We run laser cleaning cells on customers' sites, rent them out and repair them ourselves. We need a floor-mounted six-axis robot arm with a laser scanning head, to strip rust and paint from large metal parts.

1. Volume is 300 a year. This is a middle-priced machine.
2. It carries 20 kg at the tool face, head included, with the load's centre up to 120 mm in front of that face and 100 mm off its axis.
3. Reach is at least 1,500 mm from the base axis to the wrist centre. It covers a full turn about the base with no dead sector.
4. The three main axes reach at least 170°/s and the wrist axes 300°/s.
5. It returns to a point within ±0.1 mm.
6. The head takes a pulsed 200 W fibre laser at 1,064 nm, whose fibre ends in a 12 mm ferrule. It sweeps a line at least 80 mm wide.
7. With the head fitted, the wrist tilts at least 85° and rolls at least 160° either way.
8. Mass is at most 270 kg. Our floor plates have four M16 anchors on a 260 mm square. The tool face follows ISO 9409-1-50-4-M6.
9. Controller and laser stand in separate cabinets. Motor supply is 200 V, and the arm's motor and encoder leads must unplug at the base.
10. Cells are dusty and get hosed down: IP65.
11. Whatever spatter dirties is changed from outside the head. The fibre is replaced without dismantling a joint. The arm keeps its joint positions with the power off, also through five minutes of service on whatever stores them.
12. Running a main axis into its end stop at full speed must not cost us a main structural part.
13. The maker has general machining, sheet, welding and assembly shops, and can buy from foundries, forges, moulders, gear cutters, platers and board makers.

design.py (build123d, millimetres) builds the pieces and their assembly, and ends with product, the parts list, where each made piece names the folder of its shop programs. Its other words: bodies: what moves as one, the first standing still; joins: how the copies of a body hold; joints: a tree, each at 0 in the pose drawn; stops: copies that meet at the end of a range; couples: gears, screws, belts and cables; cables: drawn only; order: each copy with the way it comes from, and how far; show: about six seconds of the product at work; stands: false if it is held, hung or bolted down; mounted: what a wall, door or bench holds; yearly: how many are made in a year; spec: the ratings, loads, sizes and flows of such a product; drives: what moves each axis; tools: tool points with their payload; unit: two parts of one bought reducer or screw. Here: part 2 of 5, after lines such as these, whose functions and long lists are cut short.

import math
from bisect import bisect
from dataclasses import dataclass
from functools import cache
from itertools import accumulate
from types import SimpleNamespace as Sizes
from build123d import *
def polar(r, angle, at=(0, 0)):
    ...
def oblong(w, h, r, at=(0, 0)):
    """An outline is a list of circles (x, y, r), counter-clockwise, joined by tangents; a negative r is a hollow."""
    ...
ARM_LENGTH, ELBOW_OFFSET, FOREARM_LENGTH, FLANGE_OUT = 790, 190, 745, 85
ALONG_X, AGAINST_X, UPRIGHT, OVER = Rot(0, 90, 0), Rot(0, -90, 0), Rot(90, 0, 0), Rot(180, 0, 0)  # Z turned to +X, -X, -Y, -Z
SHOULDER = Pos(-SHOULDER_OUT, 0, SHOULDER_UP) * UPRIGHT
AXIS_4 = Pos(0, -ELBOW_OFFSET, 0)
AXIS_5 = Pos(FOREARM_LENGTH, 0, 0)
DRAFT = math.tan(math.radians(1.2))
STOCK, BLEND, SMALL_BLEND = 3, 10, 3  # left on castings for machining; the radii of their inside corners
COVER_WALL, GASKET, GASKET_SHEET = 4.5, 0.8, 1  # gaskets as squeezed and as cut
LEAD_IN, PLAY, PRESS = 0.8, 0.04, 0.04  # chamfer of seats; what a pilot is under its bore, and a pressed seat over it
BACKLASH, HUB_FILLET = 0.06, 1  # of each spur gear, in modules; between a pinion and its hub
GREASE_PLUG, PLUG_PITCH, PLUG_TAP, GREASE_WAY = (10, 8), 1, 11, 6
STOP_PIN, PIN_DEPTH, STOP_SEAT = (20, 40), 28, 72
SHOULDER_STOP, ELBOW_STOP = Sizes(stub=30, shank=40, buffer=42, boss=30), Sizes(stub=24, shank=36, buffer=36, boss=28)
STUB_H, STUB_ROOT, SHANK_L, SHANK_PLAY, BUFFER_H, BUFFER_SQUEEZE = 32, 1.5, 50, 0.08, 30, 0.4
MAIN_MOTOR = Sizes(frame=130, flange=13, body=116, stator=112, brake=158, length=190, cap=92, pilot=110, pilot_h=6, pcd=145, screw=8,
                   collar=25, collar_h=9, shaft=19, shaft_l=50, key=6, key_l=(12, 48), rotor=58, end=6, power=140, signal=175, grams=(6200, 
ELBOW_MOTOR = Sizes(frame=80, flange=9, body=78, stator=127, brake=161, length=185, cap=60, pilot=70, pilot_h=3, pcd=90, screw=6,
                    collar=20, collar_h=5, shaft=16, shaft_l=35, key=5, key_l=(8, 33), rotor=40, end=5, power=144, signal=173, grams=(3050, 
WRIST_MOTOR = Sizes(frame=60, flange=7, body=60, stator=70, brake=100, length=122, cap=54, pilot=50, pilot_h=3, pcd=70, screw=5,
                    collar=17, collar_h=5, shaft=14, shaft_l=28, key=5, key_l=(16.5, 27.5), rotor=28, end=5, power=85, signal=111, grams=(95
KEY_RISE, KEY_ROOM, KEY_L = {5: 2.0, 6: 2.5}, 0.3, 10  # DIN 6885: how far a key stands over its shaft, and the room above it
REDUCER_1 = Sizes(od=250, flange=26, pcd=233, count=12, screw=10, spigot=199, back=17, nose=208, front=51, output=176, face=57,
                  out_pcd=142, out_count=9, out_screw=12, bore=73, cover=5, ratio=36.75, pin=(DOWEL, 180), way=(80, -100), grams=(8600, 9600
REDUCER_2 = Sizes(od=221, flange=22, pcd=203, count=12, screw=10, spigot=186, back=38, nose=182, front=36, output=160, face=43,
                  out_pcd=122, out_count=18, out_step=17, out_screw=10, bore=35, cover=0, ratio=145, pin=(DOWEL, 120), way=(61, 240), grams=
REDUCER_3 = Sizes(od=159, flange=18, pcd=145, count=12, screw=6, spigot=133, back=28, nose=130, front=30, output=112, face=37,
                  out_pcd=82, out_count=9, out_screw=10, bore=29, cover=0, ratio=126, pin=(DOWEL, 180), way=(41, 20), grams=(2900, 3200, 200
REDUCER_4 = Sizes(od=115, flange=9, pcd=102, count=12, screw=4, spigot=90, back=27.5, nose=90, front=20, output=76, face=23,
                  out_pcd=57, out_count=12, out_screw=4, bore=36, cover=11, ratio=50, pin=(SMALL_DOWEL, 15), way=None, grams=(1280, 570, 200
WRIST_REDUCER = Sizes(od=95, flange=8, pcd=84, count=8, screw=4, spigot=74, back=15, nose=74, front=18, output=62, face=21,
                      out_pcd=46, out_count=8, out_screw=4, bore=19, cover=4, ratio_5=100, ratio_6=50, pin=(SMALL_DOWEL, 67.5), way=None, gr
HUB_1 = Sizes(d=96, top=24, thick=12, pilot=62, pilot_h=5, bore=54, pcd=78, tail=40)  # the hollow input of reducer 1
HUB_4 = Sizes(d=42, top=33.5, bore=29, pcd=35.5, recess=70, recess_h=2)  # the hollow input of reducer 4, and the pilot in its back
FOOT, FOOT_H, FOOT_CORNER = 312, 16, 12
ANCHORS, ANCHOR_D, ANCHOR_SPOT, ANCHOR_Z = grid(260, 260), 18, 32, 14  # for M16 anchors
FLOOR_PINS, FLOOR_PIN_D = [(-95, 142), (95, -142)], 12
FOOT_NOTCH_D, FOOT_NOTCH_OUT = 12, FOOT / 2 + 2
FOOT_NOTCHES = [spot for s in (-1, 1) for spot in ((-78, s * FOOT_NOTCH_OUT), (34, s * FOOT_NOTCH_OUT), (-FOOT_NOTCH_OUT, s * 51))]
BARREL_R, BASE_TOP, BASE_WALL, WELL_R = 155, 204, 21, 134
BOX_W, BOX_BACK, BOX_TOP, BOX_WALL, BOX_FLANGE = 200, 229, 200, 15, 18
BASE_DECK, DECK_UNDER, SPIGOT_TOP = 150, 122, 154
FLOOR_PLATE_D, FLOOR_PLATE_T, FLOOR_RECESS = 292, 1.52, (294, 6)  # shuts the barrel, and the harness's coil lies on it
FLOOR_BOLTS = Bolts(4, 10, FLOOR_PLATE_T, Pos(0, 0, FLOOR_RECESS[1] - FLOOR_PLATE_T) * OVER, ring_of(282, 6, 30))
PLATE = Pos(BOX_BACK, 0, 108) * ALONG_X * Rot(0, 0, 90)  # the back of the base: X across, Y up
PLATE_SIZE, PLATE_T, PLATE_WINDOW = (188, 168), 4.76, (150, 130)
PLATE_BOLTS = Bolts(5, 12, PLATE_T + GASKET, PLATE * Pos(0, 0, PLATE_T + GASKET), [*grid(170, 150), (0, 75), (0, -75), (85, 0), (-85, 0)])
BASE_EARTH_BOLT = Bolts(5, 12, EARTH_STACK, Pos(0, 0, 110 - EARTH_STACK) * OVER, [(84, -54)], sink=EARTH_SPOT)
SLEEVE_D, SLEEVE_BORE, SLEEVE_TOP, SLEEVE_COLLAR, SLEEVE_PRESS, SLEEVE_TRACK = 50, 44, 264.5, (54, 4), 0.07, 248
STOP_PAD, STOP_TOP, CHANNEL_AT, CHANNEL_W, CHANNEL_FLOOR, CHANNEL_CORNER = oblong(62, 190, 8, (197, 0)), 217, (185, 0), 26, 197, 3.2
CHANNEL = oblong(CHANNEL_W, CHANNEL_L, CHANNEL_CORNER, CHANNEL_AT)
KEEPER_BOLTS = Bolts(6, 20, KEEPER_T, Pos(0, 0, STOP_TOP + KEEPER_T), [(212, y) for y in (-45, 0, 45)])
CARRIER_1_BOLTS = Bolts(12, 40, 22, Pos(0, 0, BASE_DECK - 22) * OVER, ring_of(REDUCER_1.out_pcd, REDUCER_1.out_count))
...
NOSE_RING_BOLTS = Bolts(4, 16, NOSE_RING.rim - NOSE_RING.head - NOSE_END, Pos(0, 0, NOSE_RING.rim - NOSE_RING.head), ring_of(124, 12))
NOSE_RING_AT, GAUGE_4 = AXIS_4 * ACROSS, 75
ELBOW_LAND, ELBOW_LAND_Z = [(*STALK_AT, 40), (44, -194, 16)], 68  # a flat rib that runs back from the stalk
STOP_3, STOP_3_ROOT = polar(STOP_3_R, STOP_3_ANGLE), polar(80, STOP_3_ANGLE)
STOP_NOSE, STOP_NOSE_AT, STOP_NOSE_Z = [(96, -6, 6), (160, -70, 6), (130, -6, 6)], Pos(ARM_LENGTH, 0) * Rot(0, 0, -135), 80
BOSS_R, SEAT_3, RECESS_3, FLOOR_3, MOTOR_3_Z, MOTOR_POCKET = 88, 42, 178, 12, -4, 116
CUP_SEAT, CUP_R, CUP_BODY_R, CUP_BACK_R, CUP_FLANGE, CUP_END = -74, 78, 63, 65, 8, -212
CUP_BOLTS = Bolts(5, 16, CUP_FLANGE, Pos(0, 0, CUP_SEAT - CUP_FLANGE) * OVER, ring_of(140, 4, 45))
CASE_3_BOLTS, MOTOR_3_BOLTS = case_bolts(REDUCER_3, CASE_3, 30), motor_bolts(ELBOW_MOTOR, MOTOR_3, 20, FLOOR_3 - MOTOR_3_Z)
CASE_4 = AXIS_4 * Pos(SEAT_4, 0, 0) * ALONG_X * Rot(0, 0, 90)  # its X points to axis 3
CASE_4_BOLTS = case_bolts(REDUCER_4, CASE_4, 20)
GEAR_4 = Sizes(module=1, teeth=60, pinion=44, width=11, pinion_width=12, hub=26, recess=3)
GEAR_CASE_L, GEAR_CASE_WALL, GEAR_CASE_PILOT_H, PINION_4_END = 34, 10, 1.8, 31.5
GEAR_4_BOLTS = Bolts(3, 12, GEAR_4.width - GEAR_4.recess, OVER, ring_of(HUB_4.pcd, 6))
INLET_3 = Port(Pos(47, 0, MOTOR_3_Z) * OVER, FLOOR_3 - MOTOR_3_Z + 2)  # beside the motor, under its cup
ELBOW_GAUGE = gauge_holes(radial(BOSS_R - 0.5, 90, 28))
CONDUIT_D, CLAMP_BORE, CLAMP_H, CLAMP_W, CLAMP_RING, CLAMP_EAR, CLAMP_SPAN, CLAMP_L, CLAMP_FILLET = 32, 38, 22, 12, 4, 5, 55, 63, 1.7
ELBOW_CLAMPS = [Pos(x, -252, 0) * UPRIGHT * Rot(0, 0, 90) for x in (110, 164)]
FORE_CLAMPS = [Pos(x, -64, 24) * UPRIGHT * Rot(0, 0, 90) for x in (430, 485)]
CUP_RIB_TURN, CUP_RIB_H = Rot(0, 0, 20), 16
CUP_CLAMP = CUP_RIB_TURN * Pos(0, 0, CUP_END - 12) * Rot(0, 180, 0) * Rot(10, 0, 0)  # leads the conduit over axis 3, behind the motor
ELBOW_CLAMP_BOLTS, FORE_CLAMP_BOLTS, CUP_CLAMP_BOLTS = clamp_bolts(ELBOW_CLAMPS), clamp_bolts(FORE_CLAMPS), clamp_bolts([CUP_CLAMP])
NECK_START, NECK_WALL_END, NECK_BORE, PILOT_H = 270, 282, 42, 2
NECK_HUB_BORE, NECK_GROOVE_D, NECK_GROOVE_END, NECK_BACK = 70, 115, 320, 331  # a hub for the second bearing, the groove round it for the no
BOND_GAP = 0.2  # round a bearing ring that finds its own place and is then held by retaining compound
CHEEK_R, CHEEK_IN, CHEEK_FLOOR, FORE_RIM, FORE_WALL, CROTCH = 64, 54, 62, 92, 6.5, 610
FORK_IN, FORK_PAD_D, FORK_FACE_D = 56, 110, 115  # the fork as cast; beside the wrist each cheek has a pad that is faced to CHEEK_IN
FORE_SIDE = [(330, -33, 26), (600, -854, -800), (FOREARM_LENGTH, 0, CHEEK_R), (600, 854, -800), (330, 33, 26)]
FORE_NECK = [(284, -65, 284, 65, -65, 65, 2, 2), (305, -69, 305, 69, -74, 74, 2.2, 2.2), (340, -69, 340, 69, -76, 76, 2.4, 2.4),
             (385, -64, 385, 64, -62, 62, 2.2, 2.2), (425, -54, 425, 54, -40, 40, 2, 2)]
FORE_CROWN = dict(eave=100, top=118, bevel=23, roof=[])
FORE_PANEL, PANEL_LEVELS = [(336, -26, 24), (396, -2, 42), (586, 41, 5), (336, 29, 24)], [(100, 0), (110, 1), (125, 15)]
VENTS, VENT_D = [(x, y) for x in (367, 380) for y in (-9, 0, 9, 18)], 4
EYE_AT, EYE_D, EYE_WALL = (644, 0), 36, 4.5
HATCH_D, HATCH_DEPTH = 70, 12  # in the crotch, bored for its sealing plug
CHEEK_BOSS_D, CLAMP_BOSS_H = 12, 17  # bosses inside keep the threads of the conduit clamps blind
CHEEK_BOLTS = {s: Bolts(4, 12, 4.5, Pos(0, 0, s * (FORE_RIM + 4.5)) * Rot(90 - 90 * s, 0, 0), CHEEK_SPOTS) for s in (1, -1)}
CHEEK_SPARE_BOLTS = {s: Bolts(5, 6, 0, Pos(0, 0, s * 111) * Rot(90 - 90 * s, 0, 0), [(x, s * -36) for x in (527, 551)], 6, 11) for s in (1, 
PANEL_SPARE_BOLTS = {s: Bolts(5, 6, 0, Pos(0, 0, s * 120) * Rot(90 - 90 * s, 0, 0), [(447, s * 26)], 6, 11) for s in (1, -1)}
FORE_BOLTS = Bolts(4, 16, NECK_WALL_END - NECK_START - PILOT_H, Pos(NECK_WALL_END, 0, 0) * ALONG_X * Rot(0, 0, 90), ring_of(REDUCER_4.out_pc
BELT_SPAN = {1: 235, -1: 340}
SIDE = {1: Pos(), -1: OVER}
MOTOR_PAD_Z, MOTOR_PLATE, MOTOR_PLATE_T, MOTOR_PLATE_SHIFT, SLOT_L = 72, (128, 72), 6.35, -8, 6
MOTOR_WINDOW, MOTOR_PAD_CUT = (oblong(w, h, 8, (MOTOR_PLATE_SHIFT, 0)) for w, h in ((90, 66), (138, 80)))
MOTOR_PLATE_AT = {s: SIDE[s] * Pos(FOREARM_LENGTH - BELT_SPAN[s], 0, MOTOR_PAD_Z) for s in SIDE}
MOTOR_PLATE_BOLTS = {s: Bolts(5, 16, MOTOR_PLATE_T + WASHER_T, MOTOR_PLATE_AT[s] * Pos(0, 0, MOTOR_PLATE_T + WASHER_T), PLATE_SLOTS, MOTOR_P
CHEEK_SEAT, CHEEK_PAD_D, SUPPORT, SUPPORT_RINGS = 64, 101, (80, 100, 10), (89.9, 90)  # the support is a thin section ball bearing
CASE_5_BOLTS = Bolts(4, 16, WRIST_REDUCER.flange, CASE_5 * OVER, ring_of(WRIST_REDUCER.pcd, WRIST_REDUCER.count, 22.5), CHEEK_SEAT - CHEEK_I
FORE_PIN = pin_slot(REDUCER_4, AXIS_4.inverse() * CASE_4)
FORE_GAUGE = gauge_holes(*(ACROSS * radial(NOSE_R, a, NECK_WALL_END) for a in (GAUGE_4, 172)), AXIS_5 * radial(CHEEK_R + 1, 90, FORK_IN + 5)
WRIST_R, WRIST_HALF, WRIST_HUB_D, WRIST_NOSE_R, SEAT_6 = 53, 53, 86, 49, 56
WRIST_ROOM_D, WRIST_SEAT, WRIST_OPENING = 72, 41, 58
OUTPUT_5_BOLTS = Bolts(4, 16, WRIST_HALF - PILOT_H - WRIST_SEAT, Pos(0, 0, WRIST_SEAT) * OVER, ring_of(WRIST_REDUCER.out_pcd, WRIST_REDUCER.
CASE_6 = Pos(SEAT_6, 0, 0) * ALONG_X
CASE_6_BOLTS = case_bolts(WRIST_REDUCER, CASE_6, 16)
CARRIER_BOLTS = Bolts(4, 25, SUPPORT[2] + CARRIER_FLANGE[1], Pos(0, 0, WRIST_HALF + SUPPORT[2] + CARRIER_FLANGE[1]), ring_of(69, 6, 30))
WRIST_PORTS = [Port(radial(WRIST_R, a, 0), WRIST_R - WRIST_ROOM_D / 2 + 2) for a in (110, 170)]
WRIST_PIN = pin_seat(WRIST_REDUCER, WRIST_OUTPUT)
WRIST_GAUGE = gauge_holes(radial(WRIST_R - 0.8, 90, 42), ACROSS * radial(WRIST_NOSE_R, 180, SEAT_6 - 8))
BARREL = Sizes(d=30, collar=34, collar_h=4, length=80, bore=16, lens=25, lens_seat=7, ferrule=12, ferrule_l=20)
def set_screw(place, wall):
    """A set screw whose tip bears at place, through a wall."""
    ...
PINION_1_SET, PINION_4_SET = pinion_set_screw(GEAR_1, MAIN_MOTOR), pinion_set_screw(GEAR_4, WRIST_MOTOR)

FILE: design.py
BARREL_SET = set_screw(Pos(BARREL.ferrule / 2, 0, BARREL.ferrule_l / 2) * ALONG_X, (BARREL.d - BARREL.ferrule) / 2)


# ================================================================ shapes that the links are drawn with
def arcs(circles, inset=0.0, least=3):
    """Centre, radius, first angle and sweep of each arc of an outline."""
    ways = [math.degrees(math.atan2(v - y, u - x) - math.acos((r - s) / math.hypot(u - x, v - y))) for (x, y, r), (u, v, s) in zip(circles, circles[1:] + circles[:1])]
    for (x, y, r), a, b in zip(circles, ways[-1:] + ways, ways):
        turn = (b - a) % 360 if r > 0 else -((a - b) % 360)
        radius = max(r - inset, min(r, least)) if r > 0 else r - inset
        yield polar((r - inset - radius) / math.cos(math.radians(turn / 2)), a + turn / 2, (x, y)), radius, a, turn


def outline(circles, inset=0.0, z=0.0):
    """An outline as a wire at height z."""
    if len(circles) == 1:
        return Wire.make_circle(circles[0][2] - inset, Plane((*circles[0][:2], z)))
    spots = [[(*polar(r, a + turn * k / 2, at), z) for k in range(3)] for at, r, a, turn in arcs(circles, inset)]
    return Wire([edge for p, q in zip(spots, spots[1:] + spots[:1]) for edge in (Edge.make_three_point_arc(*p), Edge.make_line(p[2], q[0]))])


def level(shape, z):
    """The edges of a shape that lie at height z."""
    return [e for e in shape.edges() if all(abs((e @ t).Z - z) < 1e-4 for t in (0, 0.4, 1))]


def stack(circles, levels, rounds=()):
    """A solid through the outline at each level (z, inset), with the edges at some levels rounded: (z, radius)."""
    solid = Solid.make_loft([outline(circles, inset, z) for z, inset in levels], ruled=True)
    for z, radius in rounds:
        solid = solid.fillet(radius, level(solid, z))
    return solid


def slab(circles, z0, z1, widest, inset=0.0, r0=0, r1=0):
    """A block of that outline with draft from the height widest, and edge radii below and above."""
    heights = sorted({z0, z1, min(max(widest, z0), z1)})
    return stack(circles, [(z, inset + DRAFT * abs(z - widest)) for z in heights], [(z, r) for z, r in ((z0, r0), (z1, r1)) if r])


def post(at, d, z0, z1, widest=None, r0=0, r1=0):
    """A round boss with draft."""
    return slab([(*at, d / 2)], min(z0, z1), max(z0, z1), z0 if widest is None else widest, 0, r0, r1)


def crown(circles, rim, eave, top, bevel, roof, wall=0.0):
    """A cover from its rim up: a side wall, a bevel and a roof of planes (point, way of fall, degrees). With wall: the room under it."""
    sunk = wall * 0.42
    side = wall + DRAFT * (eave - rim)
    solid = stack(circles, [(rim, wall), (eave - sunk, side), (top - wall, bevel + sunk)], [(eave - sunk, 10 - wall)] + [(top - wall, 8 - wall)] * (not roof))
    for (x, y, z), way, fall in roof:
        solid = solid.split(Plane((x, y, z - wall), z_dir=(*polar(math.tan(math.radians(fall)), way), 1)), Keep.BOTTOM)
    return solid


def oval(xa, ya, xb, yb, z0, z1, na, nb):
    """A section that stands on the line a to b and reaches from z0 to z1. n says how full each end is: 2 an ellipse, 5 nearly square."""
    middle, half = Vector(xa + xb, ya + yb) / 2, Vector(xb - xa, yb - ya) / 2
    edges = []
    for high in (z1, z0):
        lean, fine = 1.5 * DRAFT * abs(high) / half.length, []
        for k in range(201):
            c, power = math.cos(k * math.pi / 200), 2 / (nb if k < 100 else na)
            rise = math.sin(k * math.pi / 200) ** power if 0 < k < 200 else 0
            fine.append(middle + half * ((1 - lean * rise) * math.copysign(abs(c) ** power, c)) + Vector(0, 0, high * rise))
        run = [0, *accumulate((q - p).length for p, q in zip(fine, fine[1:]))]
        spots = [(bisect(run, s := run[-1] * k / 12) - 1, s) for k in range(1, 12)]
        points = [fine[0], *(fine[i] + (fine[i + 1] - fine[i]) * ((s - run[i]) / (run[i + 1] - run[i])) for i, s in spots), fine[-1]]
        ways = [(Vector(0, 0, way * high) - half * lean).normalized() * (run[-1] / 12) for way in (1, -1)]
        edges.append(Edge.make_spline(points, ways, parameters=list(range(13)), scale=False))
    return Wire(edges)


def drawn_in(row, by, along=0.0):
    """A row made smaller all round, and moved along its normal."""
    xa, ya, xb, yb, z0, z1, na, nb = row
    u = Vector(xb - xa, yb - ya).normalized()
    a, b = (Vector(x, y) + u * s + Vector(-u.Y, u.X) * along for x, y, s in ((xa, ya, by), (xb, yb, -by)))
    return a.X, a.Y, b.X, b.Y, z0 + by, z1 - by, na, nb


def hull(rows, count=14):
    """A smooth solid through the rows, lofted from even steps on curves that never overshoot them."""
    steps = [max(math.dist(a[:2], b[:2]), math.dist(a[2:4], b[2:4])) for a, b in zip(rows, rows[1:])]
    rates = [[(v - u) / h for u, v in zip(a, b)] for a, b, h in zip(rows, rows[1:], steps)]
    slopes = [rates[0], *([2 * p * q / (p + q) if p * q > 0 else 0 for p, q in zip(a, b)] for a, b in zip(rates, rates[1:])), rates[-1]]
    sections = []
    for i in range(count):
        s, k = i * sum(steps) / (count - 1), 0
        while k < len(steps) - 1 and s > steps[k]:
            s, k = s - steps[k], k + 1
        t, h = s / steps[k], steps[k]
        sections.append(oval(*((1 + 2 * t) * (1 - t) ** 2 * a + t * (1 - t) ** 2 * h * p + t * t * (3 - 2 * t) * b + t * t * (t - 1) * h * q
                               for a, b, p, q in zip(rows[k], rows[k + 1], slopes[k], slopes[k + 1]))))
    return Solid.make_loft(sections)


def turned(profile):
    """A solid of revolution about Z from corners (r, z)."""
    return Solid.revolve(Face(Wire.make_polygon([(r, 0, z) for r, z in profile])), 360, Axis.Z)


def rod(d, z0, z1):
    return Solid.make_cylinder(d / 2, abs(z1 - z0), Plane((0, 0, min(z0, z1))))


def prism(circles, z0, z1, inset=0.0):
    return Solid.extrude(Face(outline(circles, inset, z0)), (0, 0, z1 - z0))


def seat(d, face, floor, lead=LEAD_IN):
    """A machined bore from the face to its floor, with a lead-in."""
    way = math.copysign(1, floor - face)
    return turned([(0, face - way), (d / 2 + lead, face - way), (d / 2 + lead, face), (d / 2, face + way * lead), (d / 2, floor), (0, floor)])


# ================================================================ castings: each as poured (outside and room), then as machined
def cut_at(z, keep=Keep.BOTTOM, place=Pos()):
    split(bisect_by=Plane(place * Pos(0, 0, z)), keep=keep)


def blend(feature, radius=BLEND):
    """Inside a BuildPart: adds a feature, and rounds the corner where it meets the body."""
    add(feature)
    fillet(edges(Select.NEW), radius)


def hollow(outside, *rooms):
    """Inside a BuildPart: the casting as poured."""
    add(outside)
    add(list(rooms), mode=Mode.SUBTRACT)


@cache
def base_outside():
    with BuildPart() as body:
        add(post((0, 0), 2 * BARREL_R, FOOT_H, BASE_TOP, r1=3))
        blend(slab(oblong(150, BOX_W, 8, (BOX_BACK + 5.5 - 75, 0)), FOOT_H, BOX_TOP, FOOT_H, r1=4))  # connector box
        add(slab(oblong(26, BOX_W + 12, 6, (132, 0)), FOOT_H, 94, FOOT_H, r1=3))  # ribs beside the box
        blend(slab(oblong(30, 80, 8, (15.4 - FOOT / 2, 0)), FOOT_H, BASE_TOP - 8, FOOT_H, r1=3))  # flat at the front
        add(slab(oblong(FOOT, FOOT, FOOT_CORNER), -STOCK, FOOT_H, FOOT_H))
        add([post(at, FOOT_NOTCH_D, -STOCK - 1, FOOT_H + 1) for at in FOOT_NOTCHES], mode=Mode.SUBTRACT)
        add(slab(STOP_PAD, BOX_TOP - 8, STOP_TOP + STOCK, BOX_TOP - 8, 1.5))
        add(post((0, 0), 2 * WELL_R, BASE_TOP + 1, BASE_DECK - 4, r0=6), mode=Mode.SUBTRACT)  # well of reducer 1
        blend(post((0, 0), REDUCER_1.output + 8, BASE_DECK - 6, BASE_DECK + STOCK), SMALL_BLEND)
        add(post((0, 0), REDUCER_1.bore + 2 * STOCK, BASE_DECK, SPIGOT_TOP + STOCK))
    return body.part


@cache
def base_room():
    inner = BARREL_R - BASE_WALL
    with BuildPart() as room:
        add(slab(oblong(BOX_BACK - BOX_FLANGE - 110, BOX_W - 2 * BOX_WALL, 8, ((BOX_BACK - BOX_FLANGE + 110) / 2, 0)), FOOT_H + BOX_WALL, BOX_TOP - BOX_WALL, FOOT_H))
        add(post((0, 0), 2 * BARREL_R - 4, 0, BOX_TOP), mode=Mode.SUBTRACT)
        add(post((0, 0), 2 * inner, -2 * STOCK, DECK_UNDER, r1=8))
        add(PLATE * prism(oblong(130, 76, 14, (0, -32)), -120, -50))  # way from the barrel into the box
        add(PLATE * prism(oblong(*PLATE_WINDOW, 14), -BOX_FLANGE - 8, 12))
        add(rod(SLEEVE_D - 2 * STOCK, DECK_UNDER - 1, SPIGOT_TOP + 2 * STOCK))
        for bolts in (BASE_CLIP_BOLT, BASE_EARTH_BOLT):  # bosses of the harness clip and the earth screw
            end = (bolts.places[0] * Pos(0, 0, STOCK - bolts.grip)).position
            add(post((end.X, end.Y), CLIP.boss, DECK_UNDER + 1, end.Z), mode=Mode.SUBTRACT)
    return room.part


def grease_way(reducer, z0, z1):
    return Pos(polar(*reducer.way)) * rod(GREASE_WAY, z0, z1)


def make_base():
    with BuildPart() as base:
        hollow(base_outside(), base_room())
        cut_at(0, Keep.TOP)
        cut_at(STOP_TOP)
        cut_at(0, place=PLATE)
        r = REDUCER_1.bore / 2 - PLAY / 2
        add(turned([(0, SPIGOT_TOP), (r - LEAD_IN, SPIGOT_TOP), (r, SPIGOT_TOP - LEAD_IN), (r, BASE_DECK), (100, BASE_DECK), (100, 170), (0, 170)]), mode=Mode.SUBTRACT)
        add(seat(SLEEVE_D, SPIGOT_TOP, DECK_UNDER - 2), mode=Mode.SUBTRACT)
        add(CARRIER_1_BOLTS.holes(8) + PLATE_BOLTS.taps() + BASE_PIN.holes() + BASE_GAUGE.holes(), mode=Mode.SUBTRACT)
        add([prism(CHANNEL, CHANNEL_FLOOR, STOP_TOP), *KEEPER_BOLTS.taps()], mode=Mode.SUBTRACT)
        add([rod(FLOOR_RECESS[0], 0, FLOOR_RECESS[1]), *FLOOR_BOLTS.taps()], mode=Mode.SUBTRACT)
        add([hole for bolts in (BASE_CLIP_BOLT, BASE_EARTH_BOLT) for hole in clip_seats(bolts)], mode=Mode.SUBTRACT)
        add([BOX_CLIP_BOLT.seat * prism(BOX_CLIP_FLAT, -BOX_CLIP_BOLT.grip, 4), *BOX_CLIP_BOLT.taps()], mode=Mode.SUBTRACT)
        add([OUTLET_1.hole(), OVER * grease_way(REDUCER_1, -OUTLET_1_Z, -BASE_DECK)], mode=Mode.SUBTRACT)
        with Locations(DRAIN_AT):
            CounterSinkHole(DRAIN_D / 2, DRAIN_MOUTH / 2, DRAIN_DEPTH, 90)
        with Locations(*[(x, y, FOOT_H) for x, y in ANCHORS]):
            CounterBoreHole(ANCHOR_D / 2, ANCHOR_SPOT / 2, FOOT_H - ANCHOR_Z, FOOT_H)
        with Locations(*[(x, y, FOOT_H) for x, y in FLOOR_PINS]):
            Hole(FLOOR_PIN_D / 2, FOOT_H)
    return base.part


@cache
def turret_outside():
    low = SKIRT_Z[0] - 2
    with BuildPart() as body:
        add(turned([(0, low - 4), (SKIRT_R, low - 4), (SKIRT_R, SKIRT_Z[1] - 2), (DRUM_R, SKIRT_Z[1] + 3), (DRUM_R, DRUM_TOP), (DRUM_R - 22, DECK_Z - 8), (0, DECK_Z)]))
        fillet(level(body.part, DRUM_TOP) + level(body.part, DECK_Z - 8), 14)
        for side in (1, -1):  # draft under the skirt
            cut_at(0, Keep.TOP, Pos(0, side * SKIRT_R, low) * Rot(side * math.degrees(DRAFT), 0, 0))
        add(UPRIGHT * hull(NECK, 18))
        add(UPRIGHT * slab(DOG, -DOG_W / 2, DOG_W / 2, 0, r0=7, r1=7))
        add(UPRIGHT * slab(MOTOR_1_BULGE, -68, 68, 0, r0=5, r1=5))
        add([UPRIGHT * slab(pad, 60, reach, 60, r1=2) for pad, reach in SKIRT_PADS])
        add(SHOULDER * slab(STOP_BOSS_2, 0, STOP_SEAT + STOCK, 0, -1.5))
        add(UPRIGHT * slab(NECK_CLIP_PAD, NECK_CLIP_PAD_END, 0, 0))
        blend(SHOULDER * post((0, 0), 2 * RING_R, RING_Z[0] + STOCK, RING_Z[1] + STOCK, 0, r0=12))
        add(SHOULDER * post((0, 0), MOTOR_PAD_D, 0, RING_Z[0] - STOCK))
        add([SHOULDER * Rot(0, 0, a) * slab(oblong(26, w, 3, (reach - 13, 0)), 0, RING_PAD_H, 0, r1=2) for a, reach, w in RING_PADS])
        add(SHOULDER * TURRET_POST.seat * slab(POST_LUG, RING_Z[0] - POST_LUG_TOP, STOCK, RING_Z[0]))
        add([SHOULDER * slab(SNOUT, SNOUT_IN, BRIDGE_BACK + STOCK, SNOUT_IN, -1.5), SHOULDER * slab(SNOUT_WEB, 0, SNOUT_WEB_END, 0)])
        add(SHOULDER * post((0, 0), REDUCER_2.spigot - 2 * STOCK, RING_Z[1] + 2 * STOCK, 0.5, r0=2), mode=Mode.SUBTRACT)
    return body.part


@cache
def turret_rooms():
    """The gear room, the hollow of the neck, and the harness's way through the snout."""
    z0, z1, r = *GEAR_ROOM_Z, REDUCER_1.spigot / 2 - STOCK
    gears = turned([(0, SKIRT_Z[0] - 10), (r, SKIRT_Z[0] - 10), (r, z0), (GEAR_ROOM_R, z0), (GEAR_ROOM_R, z1), (0, z1)])
    gears = gears.fillet(6, [e for e in gears.edges().filter_by(GeomType.CIRCLE) if e.radius > r + 1])
    gears -= [rod(SEAL_BOSS_D, SEAL_1_Z - STOCK, z1), SHOULDER * Pos(*SNOUT_AT) * rod(SNOUT_MOUTH + 16, SNOUT_IN - 14, SNOUT_IN + 40)]
    gears += [rod(SLEEVE_LIP_D - 2 * STOCK, z0, SLEEVE_HOLE_TOP), rod(SLEEVE_MOUTH_D, MOTOR_1_Z, SLEEVE_HOLE_TOP), prism(DOG_ROOM, z0 + 7, z1 - 1)]
    neck = UPRIGHT * (hull(NECK_ROOM, 8) + slab(NECK_WINDOW, -110, -10, 0)) - SHOULDER * slab(STOP_BOSS_2, SHANK_FLOOR, STOP_SEAT, STOP_SEAT, r0=8)
    mouth, bore = SNOUT_MOUTH / 2, SNOUT_BORE / 2
    snout = turned([(0, SNOUT_IN - 6), (mouth, SNOUT_IN - 6), (mouth, SNOUT_IN + 10), (bore, SNOUT_IN + 45), (bore, BRIDGE_BACK + 8), (0, BRIDGE_BACK + 8)])
    return gears, neck, SHOULDER * Pos(*SNOUT_AT) * snout


def shank_hole(stop):
    return rod(stop.shank, -SHANK_L, 1)


def make_turret():
    motor, (under, over) = MAIN_MOTOR, SLEEVE_LIP_Z
    with BuildPart() as turret:
        hollow(turret_outside(), *turret_rooms())
        cut_at(SKIRT_Z[0], Keep.TOP)
        cut_at(BRIDGE_BACK, place=SHOULDER)
        # axis 1
        add([seat(REDUCER_1.spigot, SKIRT_Z[0], GEAR_ROOM_Z[0] + 1), rod(SEAL_BOSS_D + 6, SEAL_1_Z - STOCK - 1, SEAL_1_Z)], mode=Mode.SUBTRACT)
        add([seat(SEAL_1[1], SEAL_1_Z, SEAL_1_Z + SEAL_1[2]), rod(SLEEVE_HOLE, SEAL_1_Z, under), rod(SLEEVE_LIP_D, under, over), rod(SLEEVE_HOLE, over, DECK_Z)], mode=Mode.SUBTRACT)
        add(prism(MOTOR_1_SEAT, MOTOR_1_Z, DECK_Z + 12), mode=Mode.SUBTRACT)
        add(MOTOR_1 * seat(motor.pilot, 0, motor.pilot_h + 1), mode=Mode.SUBTRACT)
        add(Pos(MOTOR_1_X, 0) * rod(PINION_HOLE, PINION_FLOOR, MOTOR_1_Z), mode=Mode.SUBTRACT)
        # axis 2
        add([CASE_2 * rod(2 * RING_R + 8, 0, 16), MOTOR_2 * rod(MOTOR_PAD_D + 4, -8, 0)], mode=Mode.SUBTRACT)
        add([SHOULDER * seat(REDUCER_2.spigot, RING_Z[1], RING_FLOOR), MOTOR_2 * seat(motor.pilot, 0, RING_FLOOR - RING_Z[0] + 1)], mode=Mode.SUBTRACT)
        add([hole for b in (CASE_1_BOLTS, CASE_2_BOLTS, MOTOR_1_BOLTS, MOTOR_2_BOLTS) for hole in b.taps()], mode=Mode.SUBTRACT)
        add([SHOULDER * Pos(*SNOUT_AT) * seat(SNOUT_SEAT_D, BRIDGE_BACK, SNOUT_SEAT_Z), *(SHOULDER * hole for hole in SNOUT_BOLTS.taps()), *SNOUT_PINS.holes()], mode=Mode.SUBTRACT)
        add([INLET_1.hole(), INLET_2.hole(), *TURRET_GAUGE.holes()], mode=Mode.SUBTRACT)
        # the harness clip and the conduit's post
        add([*(NECK_CLIP_BOLT.seat * Pos(0, y) * rod(NECK_CLIP_BOLT.sink, -NECK_CLIP_BOLT.grip, 46) for y in NECK_CLIP_SPOTS), *NECK_CLIP_BOLT.taps()], mode=Mode.SUBTRACT)
        add([SHOULDER * cut for cut in (TURRET_POST.seat * prism(POST_LUG, 0, STOCK + 1, -1), *post_bolts(TURRET_POST).taps())], mode=Mode.SUBTRACT)
        # the stops
        add([prism(DOG_FLAT, SKIRT_Z[1], DOG_SEAT), *(Pos(at) * rod(DOG_FLUTE_D, DOG_SEAT, DECK_Z) for at in DOG_FLUTES)], mode=Mode.SUBTRACT)
        add([DOG_PIN_AT * rod(STOP_PIN[0] - PRESS, -PIN_DEPTH, 1), SHOULDER * prism(STOP_BOSS_2, STOP_SEAT, STOP_SEAT + 24, -1)], mode=Mode.SUBTRACT)
        add([SHOULDER * Pos(*at, STOP_SEAT) * shank_hole(SHOULDER_STOP) for at in STOPS_2], mode=Mode.SUBTRACT)
    return turret.part


def bosses(bolts, z0, z1, widest, d=BOSS_D):
    """Screw bosses of diameter d at their free end."""
    return [post(at, d + 2 * DRAFT * abs(z1 - z0), z0, z1, widest) for at in bolts.spots]


def clip_bosses(bolts, floor):
    return [post(tuple(place.position)[:2], CLIP.boss, floor - 1, place.position.Z - bolts.grip + STOCK) for place in bolts.places]


def clip_seats(bolts):
    return [place * rod(bolts.sink, -bolts.grip, 6) for place in bolts.places] + bolts.taps()


def tray(circles, bolts, clip, land):
    """What both cable bridges share: a tray with screw bosses, and a land for the hub's face seal round its window."""
    top = BRIDGE_RIM + STOCK
    outside = slab(circles, BRIDGE_BACK + 2, top, top, r0=5) + post((0, 0), land, BRIDGE_BACK + 4, BRIDGE_BACK - STOCK)
    room = slab(circles, BRIDGE_FLOOR, top + 1, top, BRIDGE_WALL, r0=2.5).cut(*bosses(bolts, BRIDGE_FLOOR - 1, top + 2, BRIDGE_FLOOR - 1), *clip_bosses(clip, BRIDGE_FLOOR))
    return outside, room + post((0, 0), BRIDGE_WINDOW, BRIDGE_FLOOR + 1, BRIDGE_BACK - 2 * STOCK)

@cache
def shoulder_bridge_cast():
    outside, room = tray(SHOULDER_BRIDGE, SHOULDER_BOLTS, SHOULDER_CLIP_BOLT, HUBS[0].d - 8)
    return outside + post(SNOUT_AT, SNOUT_PAD_D, BRIDGE_BACK + 6, BRIDGE_BACK - STOCK), room + post(SNOUT_AT, SNOUT_BORE, BRIDGE_FLOOR + 1, BRIDGE_BACK - 2 * STOCK)


def make_shoulder_bridge():
    with BuildPart() as bridge:
        hollow(*shoulder_bridge_cast())
        cut_at(BRIDGE_RIM)
        cut_at(BRIDGE_BACK, Keep.TOP)
        add(SHOULDER_BOLTS.taps() + SNOUT_BOLTS.holes(20) + SHOULDER_BRIDGE_PINS.holes() + clip_seats(SHOULDER_CLIP_BOLT), mode=Mode.SUBTRACT)
    return bridge.part


@cache
def elbow_bridge_cast():
    """Outside, tray room, and the bore of the stalk."""
    outside, room = tray(ELBOW_BRIDGE, ELBOW_COVER_BOLTS, ELBOW_CLIP_BOLT, HUBS[1].d - 4)
    (z0, z1), (root, tip) = STALK_Z, (d / 2 for d in STALK_D)
    stalk = turned([(0, z0 - STOCK), (STALK_FLANGE_R - 0.3, z0 - STOCK), (STALK_FLANGE_R, z1 + 2), (root, z1 + 2), (tip, BRIDGE_FLOOR + 3), (0, BRIDGE_FLOOR + 3)])
    bore = turned([(0, z0 - 2 * STOCK), (root - 7, z0 - 2 * STOCK), (tip - 7, BRIDGE_BACK - 24), (22, BRIDGE_BACK), (22, BRIDGE_FLOOR + 2), (0, BRIDGE_FLOOR + 2)])
    with BuildPart() as body:
        add(outside)
        blend(Pos(*STALK_AT) * stalk, SMALL_BLEND)
    return body.part, room, Pos(*STALK_AT) * bore


def make_elbow_bridge():
    with BuildPart() as bridge:
        hollow(*elbow_bridge_cast())
        cut_at(BRIDGE_RIM)
        cut_at(STALK_Z[0], Keep.TOP)
        add(rod(HUBS[1].d + 4, BRIDGE_BACK - 6, BRIDGE_BACK), mode=Mode.SUBTRACT)
        add(Pos(*STALK_AT) * (rod(2 * STALK_FLANGE_R + 4, STALK_Z[1], STALK_Z[1] + 6) - rod(STALK_D[0] + 4, 0, 100)), mode=Mode.SUBTRACT)
        add(ELBOW_COVER_BOLTS.taps() + STALK_BOLTS.holes() + ELBOW_BRIDGE_PINS.holes() + clip_seats(ELBOW_CLIP_BOLT), mode=Mode.SUBTRACT)
    return bridge.part


def shell(circles, rim, shape, bolts, boss=BOSS_D, wall=COVER_WALL):
    """A cover as cast, with stock under its rim: its outside, and its room between the screw bosses."""
    low = rim + GASKET - STOCK
    return crown(circles, low, **shape), crown(circles, low - 1, **shape, wall=wall).cut(*bosses(bolts, low - 2, shape["top"], shape["top"], boss))


def spare_bosses(bolts, top, d):
    return bosses(bolts, bolts.seat.position.Z - bolts.through, top, top, d)


@cache
def shoulder_cover_cast():
    outside, room = shell(SHOULDER_BRIDGE, BRIDGE_RIM, SHOULDER_CROWN, SHOULDER_BOLTS, BOSS_D + 3)
    return outside, room.cut(*spare_bosses(SHOULDER_SPARE_BOLTS, SHOULDER_CROWN["top"], 20))


@cache
def elbow_cover_cast():
    return shell(ELBOW_BRIDGE, BRIDGE_RIM, ELBOW_CROWN, ELBOW_COVER_BOLTS)


@cache
def arm_cover_cast():
    outside, room = shell(ARM_COVER, ARM_Z[1], ARM_CROWN, ARM_COVER_BOLTS)
    return outside, room.cut(*spare_bosses(ARM_SPARE_BOLTS, ARM_CROWN["top"], 20))


@cache
def cheek_cover_cast():
    outside, room = shell(FORE_SIDE, FORE_RIM, FORE_CROWN, CHEEK_BOLTS[1], CHEEK_BOSS_D + 1)
    low, top = FORE_RIM + GASKET - STOCK, PANEL_LEVELS[-1][0]
    eye = Pos(*EYE_AT) * turned([(0, low - 1), (EYE_D / 2 - 0.6, low - 1), (EYE_D / 2, 114), (EYE_D / 2 + 3, 119), (0, 119)])
    room += stack(FORE_PANEL, [(110, 17), (top - COVER_WALL, 20)])
    return (outside + stack(FORE_PANEL, PANEL_LEVELS) - eye,
            room.cut(post(EYE_AT, EYE_D + 2 * EYE_WALL + 1, top, low - 2), *spare_bosses(CHEEK_SPARE_BOLTS[1], top, 15), *spare_bosses(PANEL_SPARE_BOLTS[1], top, 17)))


def make_shoulder_cover():
    with BuildPart() as cover:
        hollow(*shoulder_cover_cast())
        cut_at(BRIDGE_RIM + GASKET, Keep.TOP)
        add(SHOULDER_BOLTS.holes(40) + SHOULDER_SPARE_BOLTS.holes(20), mode=Mode.SUBTRACT)
        add(SHOULDER_SPARE_BOLTS.taps(), mode=Mode.SUBTRACT)
    return cover.part


def make_elbow_cover():
    with BuildPart() as cover:
        hollow(*elbow_cover_cast())
        cut_at(BRIDGE_RIM + GASKET, Keep.TOP)
        add(ELBOW_COVER_BOLTS.holes(40), mode=Mode.SUBTRACT)
    return cover.part


def make_arm_cover():
    with BuildPart() as cover:
        hollow(*arm_cover_cast())
        cut_at(ARM_Z[1] + GASKET, Keep.TOP)
        add(ARM_COVER_BOLTS.holes(25) + ARM_SPARE_BOLTS.holes(20), mode=Mode.SUBTRACT)
        add(ARM_SPARE_BOLTS.taps(), mode=Mode.SUBTRACT)
    return cover.part


@cache
def make_near_cheek_cover():
    with BuildPart() as cover:
        hollow(*cheek_cover_cast())
        cut_at(FORE_RIM + GASKET, Keep.TOP)
        add(CHEEK_BOLTS[1].holes(30) + CHEEK_SPARE_BOLTS[1].holes(20) + PANEL_SPARE_BOLTS[1].holes(20), mode=Mode.SUBTRACT)
        add(CHEEK_SPARE_BOLTS[1].taps() + PANEL_SPARE_BOLTS[1].taps(), mode=Mode.SUBTRACT)
        with Locations(*[(x, y, PANEL_LEVELS[-1][0]) for x, y in VENTS]):
            Hole(VENT_D / 2, 10)
    return cover.part


def make_far_cheek_cover():
    with BuildPart() as cover:
        add(mirror(make_near_cheek_cover(), Plane.XY, mode=Mode.PRIVATE))
    return cover.part


@cache
def lower_arm_outside():
    z0 = ARM_Z[0] + 1
    with BuildPart() as body:
        add(stack(ARM_SIDE, [(z0, 5), (z0 + 5, 0.7), (ARM_PARTING, 0), (ARM_FACE - 6, 0.7), (ARM_FACE, 7)]))
        blend([post(hub.at, hub.d, ARM_FACE - 4, HUB_TOP + STOCK) for hub in HUBS], SMALL_BLEND)
        add([post(hub.at, hub.pad, z0 + 2, ARM_Z[0] - STOCK) for hub in HUBS])
        add(slab(ARM_COVER, ARM_FACE - 2, ARM_Z[1] + STOCK, ARM_FACE - 2, -0.5) - slab(ARM_COVER, ARM_FACE - 3, ARM_Z[1] + 5, ARM_Z[1] + 5, ARM_LAND))
        add(Rot(0, 0, LUG_ANGLE) * slab(oblong(60, LUG_W, 6, (LUG_R - 30, 0)), *LUG_Z, ARM_PARTING, r0=3, r1=3))  # lug for a limit stop of the user's
        add(Rot(0, 0, MARK_ANGLE) * slab(oblong(20, MARK_W, 4, (MARK_R - 10, 0)), z0 + 7, ARM_FACE - 8, ARM_PARTING))  # pad of the gauge hole
        add(slab(HUB_BAND, z0 + 9, HUB_BAND_Z, ARM_PARTING, 0.6))
        add([STOP_NOSE_AT * slab(STOP_NOSE, STOP_NOSE_Z, ARM_PARTING, ARM_PARTING, r0=2), ARM_POST.seat * slab(POST_PAD, -3, STOCK, -3)])
    return body.part


@cache
def lower_arm_room():
    with BuildPart() as room:
        add(slab(ARM_SIDE, ARM_Z[0] + 1 + ARM_WALL, ARM_FACE - ARM_WALL, ARM_PARTING, ARM_WALL, 5, 5))
        for hub in HUBS:
            add(post(hub.at, hub.opening + 14, ARM_Z[0], HUB_SEAT + 2), mode=Mode.SUBTRACT)
            add(Pos(hub.at) * Rot(0, 0, hub.reducer.way[1]) * slab(oblong(60, OUTLET_RIB[0], 2, (hub.opening / 2 + 20, 0)), ARM_Z[0], OUTLET_RIB[1], ARM_Z[0]), mode=Mode.SUBTRACT)
            add(post(hub.at, hub.opening - 2 * STOCK, ARM_PARTING, HUB_TOP + STOCK + 1, HUB_TOP))
        add([slab([window], ARM_PARTING, ARM_FACE + 1, ARM_FACE) for window in ARM_WINDOWS])
        add([boss for bolts in (ARM_CLIP_BOLTS, ARM_EARTH_BOLT) for boss in clip_bosses(bolts, ARM_Z[0] + 1 + ARM_WALL)], mode=Mode.SUBTRACT)
    return room.part


def make_lower_arm():
    with BuildPart() as arm:
        hollow(lower_arm_outside(), lower_arm_room())
        cut_at(ARM_Z[0], Keep.TOP)
        cut_at(HUB_TOP)
        add(prism(ARM_COVER, ARM_Z[1], ARM_Z[1] + 6, -2), mode=Mode.SUBTRACT)
        for hub in HUBS:
            with Locations(hub.at):
                add(seat(hub.reducer.output, ARM_Z[0], ARM_Z[0] + HUB_PILOT_H), mode=Mode.SUBTRACT)
                add([rod(hub.opening, HUB_SEAT, HUB_TOP), seat(hub.opening + 2 * HUB_SEAL_W, HUB_TOP, HUB_TOP - SEAL_RECESS)], mode=Mode.SUBTRACT)
                add(grease_way(hub.reducer, ARM_Z[0], OUTLET_Z), mode=Mode.SUBTRACT)
        add(HUB_BOLTS[0].holes() + HUB_BOLTS[1].holes() + ARM_COVER_BOLTS.taps() + clip_seats(ARM_CLIP_BOLTS), mode=Mode.SUBTRACT)
        add([*(port.hole() for port in HUB_OUTLETS), *(hole for seats in (*HUB_PINS, ARM_GAUGE) for hole in seats.holes())], mode=Mode.SUBTRACT)
        add(clip_seats(ARM_EARTH_BOLT) + post_bolts(ARM_POST).taps() + LUG_THREAD.taps(), mode=Mode.SUBTRACT)
    return arm.part


def clamp_pads(clamps, depth):
    """Cast pads under a pair of conduit clamps, drawn from the middle plane."""
    spans = [(c.position, c.position.Z - CLAMP_L / 2 - 1, c.position.Z + CLAMP_L / 2 + 1) for c in clamps]
    return [slab(oblong(CLAMP_W + 8, depth, 3, (p.X, p.Y - STOCK + depth / 2)), min(z0, -4), z1, 0) for p, z0, z1 in spans]


@cache
def elbow_outside():
    with BuildPart() as body:
        add(hull([drawn_in(ELBOW_ROWS[0], 0, STOCK + 1), *ELBOW_ROWS[1:]], 16))
        blend(AXIS_4 * ALONG_X * turned([(0, 180), (52, 180), (NOSE_R, 238), (NOSE_R, NOSE_END + STOCK + 1), (0, NOSE_END + STOCK + 1)]))
        blend([post((0, 0), 2 * BOSS_R, -12, SEAT_3 + STOCK, 0, r0=8), post((0, 0), 2 * CUP_R + 3, -2, CUP_SEAT - STOCK)])
        add(slab([(*STOP_3_ROOT, ELBOW_STOP.boss + 3), (*STOP_3, ELBOW_STOP.boss + 1.5)], -10, STOP_SEAT + STOCK, 0, r0=7))
        add(post(STALK_AT, 2 * STALK_FLANGE_R + 3, 4, STALK_Z[0] + STOCK))
        add(slab(ELBOW_LAND, 8, ELBOW_LAND_Z, 8, r1=4))
        add(clamp_pads(ELBOW_CLAMPS, 26))
        add(post((0, 0), RECESS_3 - 2 * STOCK, 90, SEAT_3 + STOCK), mode=Mode.SUBTRACT)
        add(post((0, 0), REDUCER_3.spigot - 2 * STOCK, SEAT_3 + 2 * STOCK, FLOOR_3 + STOCK, r0=2), mode=Mode.SUBTRACT)
    return body.part


@cache
def elbow_room():
    way = Vector(polar(1, MOUTH_TURN))
    with BuildPart() as room:
        add(hull([ROOM_ENDS[0], *(drawn_in(row, ELBOW_WALL) for row in ELBOW_ROWS[1:4]), ROOM_ENDS[1]], 12))
        mouth = Solid.extrude(Pos(-8 * way) * Face(oval(*drawn_in(ELBOW_ROWS[0], SEAM_LAND))), 28 * way)
        add(mouth.cut(*[SEAM * Pos(x, y) * rod(14, -30, 10) for x, y in CAP_BOLTS.spots]))
        add(turned([(0, -80), (MOTOR_POCKET / 2 + 8, -80), (MOTOR_POCKET / 2 + 8, -14), (BOSS_R - 8, -4), (BOSS_R - 8, 24), (BOSS_R + 8, 36), (BOSS_R + 8, 80), (0, 80)]), mode=Mode.SUBTRACT)
        add(post(STOP_3, 2 * ELBOW_STOP.boss, SHANK_FLOOR, STOP_SEAT, STOP_SEAT, r0=8), mode=Mode.SUBTRACT)
        add(post((0, 0), MOTOR_POCKET, CUP_SEAT - 2 * STOCK, MOTOR_3_Z - STOCK))
        add(UPRIGHT * prism([(-8, -34, 15), (8, -34, 15)], 40, 100))  # cable way to motor 3
        add(post(STALK_AT, STALK_BORE + 8, STALK_Z[0] + 2 * STOCK, 20))
        add(AXIS_4 * ALONG_X * turned([(0, ROOM_END - 4), (42, ROOM_END - 4), (42, SEAT_4 + STOCK), (56, SEAT_4 + STOCK), (56, NOSE_END + 8), (0, NOSE_END + 8)]))
    return room.part


def make_elbow_housing():
    with BuildPart() as elbow:
        hollow(elbow_outside(), elbow_room())
        add(SEAM * prism(oblong(SEAM_L + 20, SEAM_W + 30, 5), 0, 12), mode=Mode.SUBTRACT)
        cut_at(STALK_Z[0])
        cut_at(CUP_SEAT, Keep.TOP)
        cut_at(NOSE_END, place=ALONG_X)
        # axis 3
        add(rod(RECESS_3, SEAT_3, 80), mode=Mode.SUBTRACT)
        add([seat(REDUCER_3.spigot, SEAT_3, FLOOR_3), rod(MOTOR_POCKET - 5, MOTOR_3_Z - 8, MOTOR_3_Z)], mode=Mode.SUBTRACT)
        add(seat(ELBOW_MOTOR.pilot, MOTOR_3_Z, FLOOR_3 + 1), mode=Mode.SUBTRACT)
        # axis 4
        add([CASE_4 * rod(NOSE_BORE, 0, 30)], mode=Mode.SUBTRACT)
        add(CASE_4 * seat(REDUCER_4.spigot, 0, ROOM_END - SEAT_4 - 1), mode=Mode.SUBTRACT)
        add([clamp * prism(oblong(CLAMP_L + 20, CLAMP_W + 14, 3), 0, 8) for clamp in ELBOW_CLAMPS], mode=Mode.SUBTRACT)
        add([hole for b in (CASE_3_BOLTS, MOTOR_3_BOLTS, CUP_BOLTS, CASE_4_BOLTS, STALK_BOLTS, ELBOW_CLAMP_BOLTS) for hole in b.taps()], mode=Mode.SUBTRACT)
        add([*(SEAM * hole for hole in CAP_BOLTS.taps()), *(NOSE_RING_AT * hole for hole in NOSE_RING_BOLTS.taps())], mode=Mode.SUBTRACT)
        add([INLET_3.hole(), *STALK_PINS.holes(), *ELBOW_GAUGE.holes()], mode=Mode.SUBTRACT)
        add([Pos(STOP_3) * rod(2 * ELBOW_STOP.boss + 44, STOP_SEAT, STALK_Z[0]), Pos(*STOP_3, STOP_SEAT) * shank_hole(ELBOW_STOP)], mode=Mode.SUBTRACT)
    return elbow.part


def cap_rows(wall=0.0):
    """The dome of the elbow cap, in rows that lie along the seam; they rise along Y."""
    top, n = CAP_RISE[-1][0], ELBOW_ROWS[0][6:]
    rises = [(-STOCK - bool(wall), *CAP_RISE[0][1:]), *CAP_RISE[1:]]
    return [(-SEAM_L / 2 + a + wall * 1.1, y, SEAM_L / 2 - b - wall, y, -SEAM_W / 2 + c + wall, SEAM_W / 2 - c - wall, *n)
            for up, a, b, c in rises for y in [up - wall * max(up / top, 0) ** 2]]


@cache
def elbow_cap_cast():
    room = (UPRIGHT * hull(cap_rows(COVER_WALL + 0.5))).cut(*bosses(CAP_BOLTS, -6, 60, 60, BOSS_D - 1))
    return UPRIGHT * hull(cap_rows()), room


def make_elbow_cap():
    with BuildPart() as cap:
        hollow(*elbow_cap_cast())
        cut_at(GASKET, Keep.TOP)
        add([prism(notch, CAP_BOLTS.grip, CAP_RISE[-1][0]) for notch in CAP_NOTCHES] + CAP_BOLTS.holes(), mode=Mode.SUBTRACT)
    return cap.part


@cache
def motor_cup_cast():
    flange, rim = CUP_SEAT - CUP_FLANGE, CUP_SEAT - GASKET + STOCK
    rib = CUP_RIB_TURN * slab(oblong(CLAMP_L + 4, CLAMP_W + 8, 3), CUP_END - CUP_RIB_H, CUP_END + 1, CUP_END + 1)
    return (post((0, 0), 2 * CUP_R, rim, flange - 2) + post((0, 0), 2 * CUP_BODY_R + 2, flange, CUP_END, r0=14) + rib,
            post((0, 0), 2 * (CUP_BODY_R - COVER_WALL) + 2, rim + 1, CUP_END + 5, r0=10))


def make_motor_cup():
    with BuildPart() as cup:
        hollow(*motor_cup_cast())
        cut_at(CUP_SEAT - GASKET)
        flange = CUP_SEAT - CUP_FLANGE
        add([rod(2 * CUP_R + 4, flange, flange - 6) - rod(2 * CUP_BACK_R, 0, CUP_END), *CUP_BOLTS.holes()], mode=Mode.SUBTRACT)
        add([CUP_CLAMP * prism(oblong(CLAMP_L + 20, CLAMP_W + 14, 3), 0, 8), *CUP_CLAMP_BOLTS.taps()], mode=Mode.SUBTRACT)
    return cup.part


def trough(side):
    """The belt's room under a cheek cover, as the pattern forms it."""
    top = FORE_RIM + STOCK + 1
    pads = [post(EYE_AT, EYE_D + 2 * EYE_WALL + 1.5, CHEEK_FLOOR - 1, top + 1), post((FOREARM_LENGTH, 0), CHEEK_PAD_D + 8, CHEEK_FLOOR - 1, CHEEK_SEAT + STOCK),
            slab(oblong(MOTOR_PLATE[0] + 4, MOTOR_PLATE[1] + 2, 6, (FOREARM_LENGTH - BELT_SPAN[side] + MOTOR_PLATE_SHIFT, 0)), CHEEK_FLOOR - 1, MOTOR_PAD_Z + STOCK, CHEEK_FLOOR)]
    return SIDE[side] * slab(FORE_SIDE, CHEEK_FLOOR, top, top, FORE_WALL - 1).cut(*pads, *bosses(CHEEK_BOLTS[1], CHEEK_FLOOR - 1, top + 1, CHEEK_FLOOR - 1, CHEEK_BOSS_D))


@cache
def forearm_outside():
    top = FORE_RIM + STOCK
    with BuildPart() as body:
        add(stack(FORE_SIDE, [(-top, 0), (0, -2.5), (top, 0)]))
        blend(hull(FORE_NECK, 12))
        add(ALONG_X * turned([(0, NECK_START - STOCK - 1), (NOSE_R, NECK_START - STOCK - 1), (NOSE_R, 290), (NOSE_R - 8, 312), (0, 312)]))
        blend(clamp_pads(FORE_CLAMPS, 14), SMALL_BLEND)
        add([trough(1), trough(-1)], mode=Mode.SUBTRACT)
    return body.part


@cache
def forearm_room():
    """The motors' room, the gap between the cheeks, and every way that joins them."""
    top = FORE_RIM + STOCK + 1
    with BuildPart() as room:
        add(slab(FORE_SIDE, -CHEEK_IN, CHEEK_IN, 0, FORE_WALL - 1.5, 6, 6))
        cut_at(CROTCH - 8, place=ALONG_X)
        cut_at(NECK_BACK, Keep.TOP, ALONG_X)
        start, bore, hub = NECK_START - 8, NECK_BORE / 2 - STOCK, NECK_HUB_BORE / 2 - 1
        add(ALONG_X * turned([(0, start), (bore, start), (bore, NECK_WALL_END + 2), (hub, NECK_WALL_END + 2), (hub, NECK_BACK - 3), (hub + 4, NECK_BACK + 1), (0, NECK_BACK + 1)]))
        add(ALONG_X * (rod(NECK_GROOVE_D - 2 * STOCK, start, NECK_GROOVE_END - STOCK) - rod(SUPPORT[0] + 2 * STOCK, start, NECK_GROOVE_END)))
        add(ALONG_X * rod(HATCH_D - 2 * STOCK, CROTCH - HATCH_DEPTH, CROTCH + 2))
        add(UPRIGHT * prism(oblong(260, 2 * FORK_IN, 16, (CROTCH + 130, 0)), -80, 80))
        add([SIDE[s] * AXIS_5 * rod(FORK_PAD_D, CHEEK_IN - STOCK, FORK_IN) for s in SIDE], mode=Mode.SUBTRACT)
        add([place * Pos(0, 0, -FORE_CLAMP_BOLTS.grip) * rod(CHEEK_BOSS_D, -CLAMP_BOSS_H, 0) for place in FORE_CLAMP_BOLTS.places], mode=Mode.SUBTRACT)
        add([MOTOR_PLATE_AT[s] * slab(MOTOR_WINDOW, -26, STOCK + 1, STOCK) for s in SIDE])
        add([SIDE[s] * post(EYE_AT, EYE_D, top, CHEEK_IN - 2) for s in SIDE])
        add([AXIS_5 * rod(WRIST_REDUCER.nose - 2 * STOCK, 0, CHEEK_SEAT + STOCK + 1), AXIS_5 * rod(SUPPORT[1] - 2 * STOCK, 0, -CHEEK_SEAT - STOCK - 1)])
    return room.part


def neck_groove():
    hub, rim, c = (SUPPORT[0] - 2 * PLAY) / 2, NECK_GROOVE_D / 2, 0.5
    return [(hub - c, NECK_START - 1), (rim, NECK_START - 1), (rim, NECK_GROOVE_END), (hub, NECK_GROOVE_END), (hub, NECK_START + c), (hub - c, NECK_START)]


def make_forearm():
    with BuildPart() as forearm:
        hollow(forearm_outside(), forearm_room())
        cut_at(FORE_RIM)
        cut_at(-FORE_RIM, Keep.TOP)
        cut_at(NECK_START, Keep.TOP, ALONG_X)
        add([ALONG_X * seat(REDUCER_4.output, NECK_START, NECK_START + PILOT_H, 0.5), ALONG_X * rod(NECK_HUB_BORE, NECK_WALL_END, NECK_WALL_END + 5)], mode=Mode.SUBTRACT)
        add(ALONG_X * turned(neck_groove()), mode=Mode.SUBTRACT)
        add(ALONG_X * seat(NECK_BORE, NECK_START + PILOT_H, NECK_WALL_END + 1, 0.5), mode=Mode.SUBTRACT)
        add(ALONG_X * seat(HATCH_D, CROTCH, CROTCH - HATCH_DEPTH), mode=Mode.SUBTRACT)
        for s, bore in ((1, WRIST_REDUCER.nose), (-1, SUPPORT[1] + BOND_GAP)):
            add([SIDE[s] * AXIS_5 * rod(CHEEK_PAD_D, CHEEK_SEAT, FORE_RIM), MOTOR_PLATE_AT[s] * prism(MOTOR_PAD_CUT, 0, 6)], mode=Mode.SUBTRACT)
            add([SIDE[s] * AXIS_5 * cut for cut in (seat(bore, CHEEK_SEAT, CHEEK_IN - 1, 0.4), rod(FORK_FACE_D, CHEEK_IN - STOCK - 1, CHEEK_IN))], mode=Mode.SUBTRACT)
            add(CHEEK_BOLTS[s].taps() + MOTOR_PLATE_BOLTS[s].taps(), mode=Mode.SUBTRACT)
        add([clamp * prism(oblong(CLAMP_L + 20, CLAMP_W + 14, 3), 0, 8) for clamp in FORE_CLAMPS], mode=Mode.SUBTRACT)
        add(FORE_BOLTS.holes() + CASE_5_BOLTS.taps() + FORE_CLAMP_BOLTS.taps() + FORE_PIN.holes() + FORE_GAUGE.holes(), mode=Mode.SUBTRACT)
    return forearm.part


@cache
def wrist_outside():
    with BuildPart() as body:
        add(post((0, 0), 2 * WRIST_R, 2 - WRIST_HALF, WRIST_HALF - 2, 0, 5, 5))
        add(post((0, 0), WRIST_HUB_D + 2, -WRIST_HALF - STOCK, WRIST_HALF + STOCK, 0))
        add(ALONG_X * rod(2 * WRIST_NOSE_R, 0, SEAT_6 + STOCK + 1))
    return body.part


@cache
def wrist_room():
    with BuildPart() as room:
        add(post((0, 0), WRIST_ROOM_D, 3 - WRIST_SEAT, WRIST_SEAT - 2, 0, 5, 5))
        add([rod(WRIST_OPENING - 2 * STOCK, 0, -WRIST_HALF - 2 * STOCK), ALONG_X * rod(WRIST_REDUCER.spigot - 2 * STOCK, 0, SEAT_6 + 8)])
    return room.part


def make_wrist_body():
    with BuildPart() as wrist:
        hollow(wrist_outside(), wrist_room())
        cut_at(WRIST_HALF)
        cut_at(-WRIST_HALF, Keep.TOP)
        cut_at(0, place=CASE_6)
        add([seat(WRIST_REDUCER.output, WRIST_HALF, WRIST_HALF - PILOT_H, 0.5), seat(WRIST_OPENING, -WRIST_HALF, 4 - WRIST_SEAT)], mode=Mode.SUBTRACT)
        add(CASE_6 * seat(WRIST_REDUCER.spigot, 0, -WRIST_REDUCER.back - 1), mode=Mode.SUBTRACT)
        add(OUTPUT_5_BOLTS.holes(8) + CASE_6_BOLTS.taps() + [OVER * hole for hole in CARRIER_BOLTS.taps()], mode=Mode.SUBTRACT)
        add([*(port.hole() for port in WRIST_PORTS), *WRIST_PIN.holes(), *WRIST_GAUGE.holes()], mode=Mode.SUBTRACT)
    return wrist.part


# ================================================================ gears and pulleys
def tooth_angle(module, teeth, r):
    """Half the angle that an involute tooth of 20 degrees covers at radius r."""
    slant = math.radians(20)
    roll = math.acos(min(module * teeth / 2 * math.cos(slant) / r, 1))
    return math.degrees((math.pi / 2 - BACKLASH) / teeth + math.tan(slant) - slant - math.tan(roll) + roll)

def toothed(module, teeth):
    """The face of a spur gear, with a tooth on X."""
    r, step = module * teeth / 2, 360 / teeth
    flank = [(s, tooth_angle(module, teeth, s)) for s in (max(r - 0.95 * module, r * 0.945), r + 0.1 * module, r + module)]
    foot = (r - 1.25 * module + 0.1 * module, flank[0][1] + 0.12 * (step / 2 - flank[0][1]))
    edges = []
    for a in (k * step for k in range(teeth)):
        rise, fall = [polar(s, a - t) for s, t in flank], [polar(s, a + t) for s, t in flank[::-1]]
        root = [polar(foot[0], a + foot[1]), polar(r - 1.25 * module, a + step / 2), polar(foot[0], a + step - foot[1])]
        edges += [Edge.make_three_point_arc(*points) for points in (rise, [rise[-1], polar(r + module, a), fall[0]], fall, root)]
        edges += [Edge.make_line(fall[-1], root[0]), Edge.make_line(root[-1], polar(flank[0][0], a + step - flank[0][1]))]
    return Face(Wire(edges))


def keyway_top(motor):
    return motor.shaft / 2 + KEY_RISE[motor.key] + KEY_ROOM


def keyed_bore(motor, z0, z1):
    """The bore of a hub on that motor's shaft, with its keyway on X."""
    return rod(motor.shaft, z0, z1) + Solid.make_box(keyway_top(motor), motor.key, z1 - z0, Plane((0, -motor.key / 2, z0)))


def pinion(gear, motor, end, screw):
    with BuildPart() as part:
        with BuildSketch(Plane.XY.offset(end)):
            add(toothed(gear.module, gear.pinion))
        extrude(amount=-gear.pinion_width)
        add(rod(gear.hub, motor.collar_h, end))
        fillet([e for e in level(part.part, end - gear.pinion_width) if e.is_closed], HUB_FILLET)
        add([keyed_bore(motor, 0, end), seat(motor.shaft, motor.collar_h, end - 1, 0.4)], mode=Mode.SUBTRACT)
        add(screw.places[0] * rod(screw.d, 0.1, -screw.through - 1), mode=Mode.SUBTRACT)
    return part.part


def make_pinion_1():
    return pinion(GEAR_1, MAIN_MOTOR, MAIN_MOTOR.shaft_l, PINION_1_SET)


def make_pinion_4():
    return pinion(GEAR_4, WRIST_MOTOR, PINION_4_END, PINION_4_SET)


def make_centre_gear():
    with BuildPart() as gear:
        with BuildSketch():
            add(toothed(GEAR_1.module, GEAR_1.teeth))
        extrude(amount=GEAR_1.width)
        add([seat(HUB_1.pilot, 0, GEAR_1.width + 1, 0.4), *GEAR_1_BOLTS.holes()], mode=Mode.SUBTRACT)
    return gear.part


def make_gear_4():
    with BuildPart() as gear:
        with BuildSketch():
            add(toothed(GEAR_4.module, GEAR_4.teeth))
        extrude(amount=GEAR_4.width)
        add([rod(HUB_4.bore, 0, GEAR_4.width), seat(HUB_4.d, GEAR_4.width, GEAR_4.width - GEAR_4.recess, 0.4), *GEAR_4_BOLTS.holes()], mode=Mode.SUBTRACT)
    return gear.part
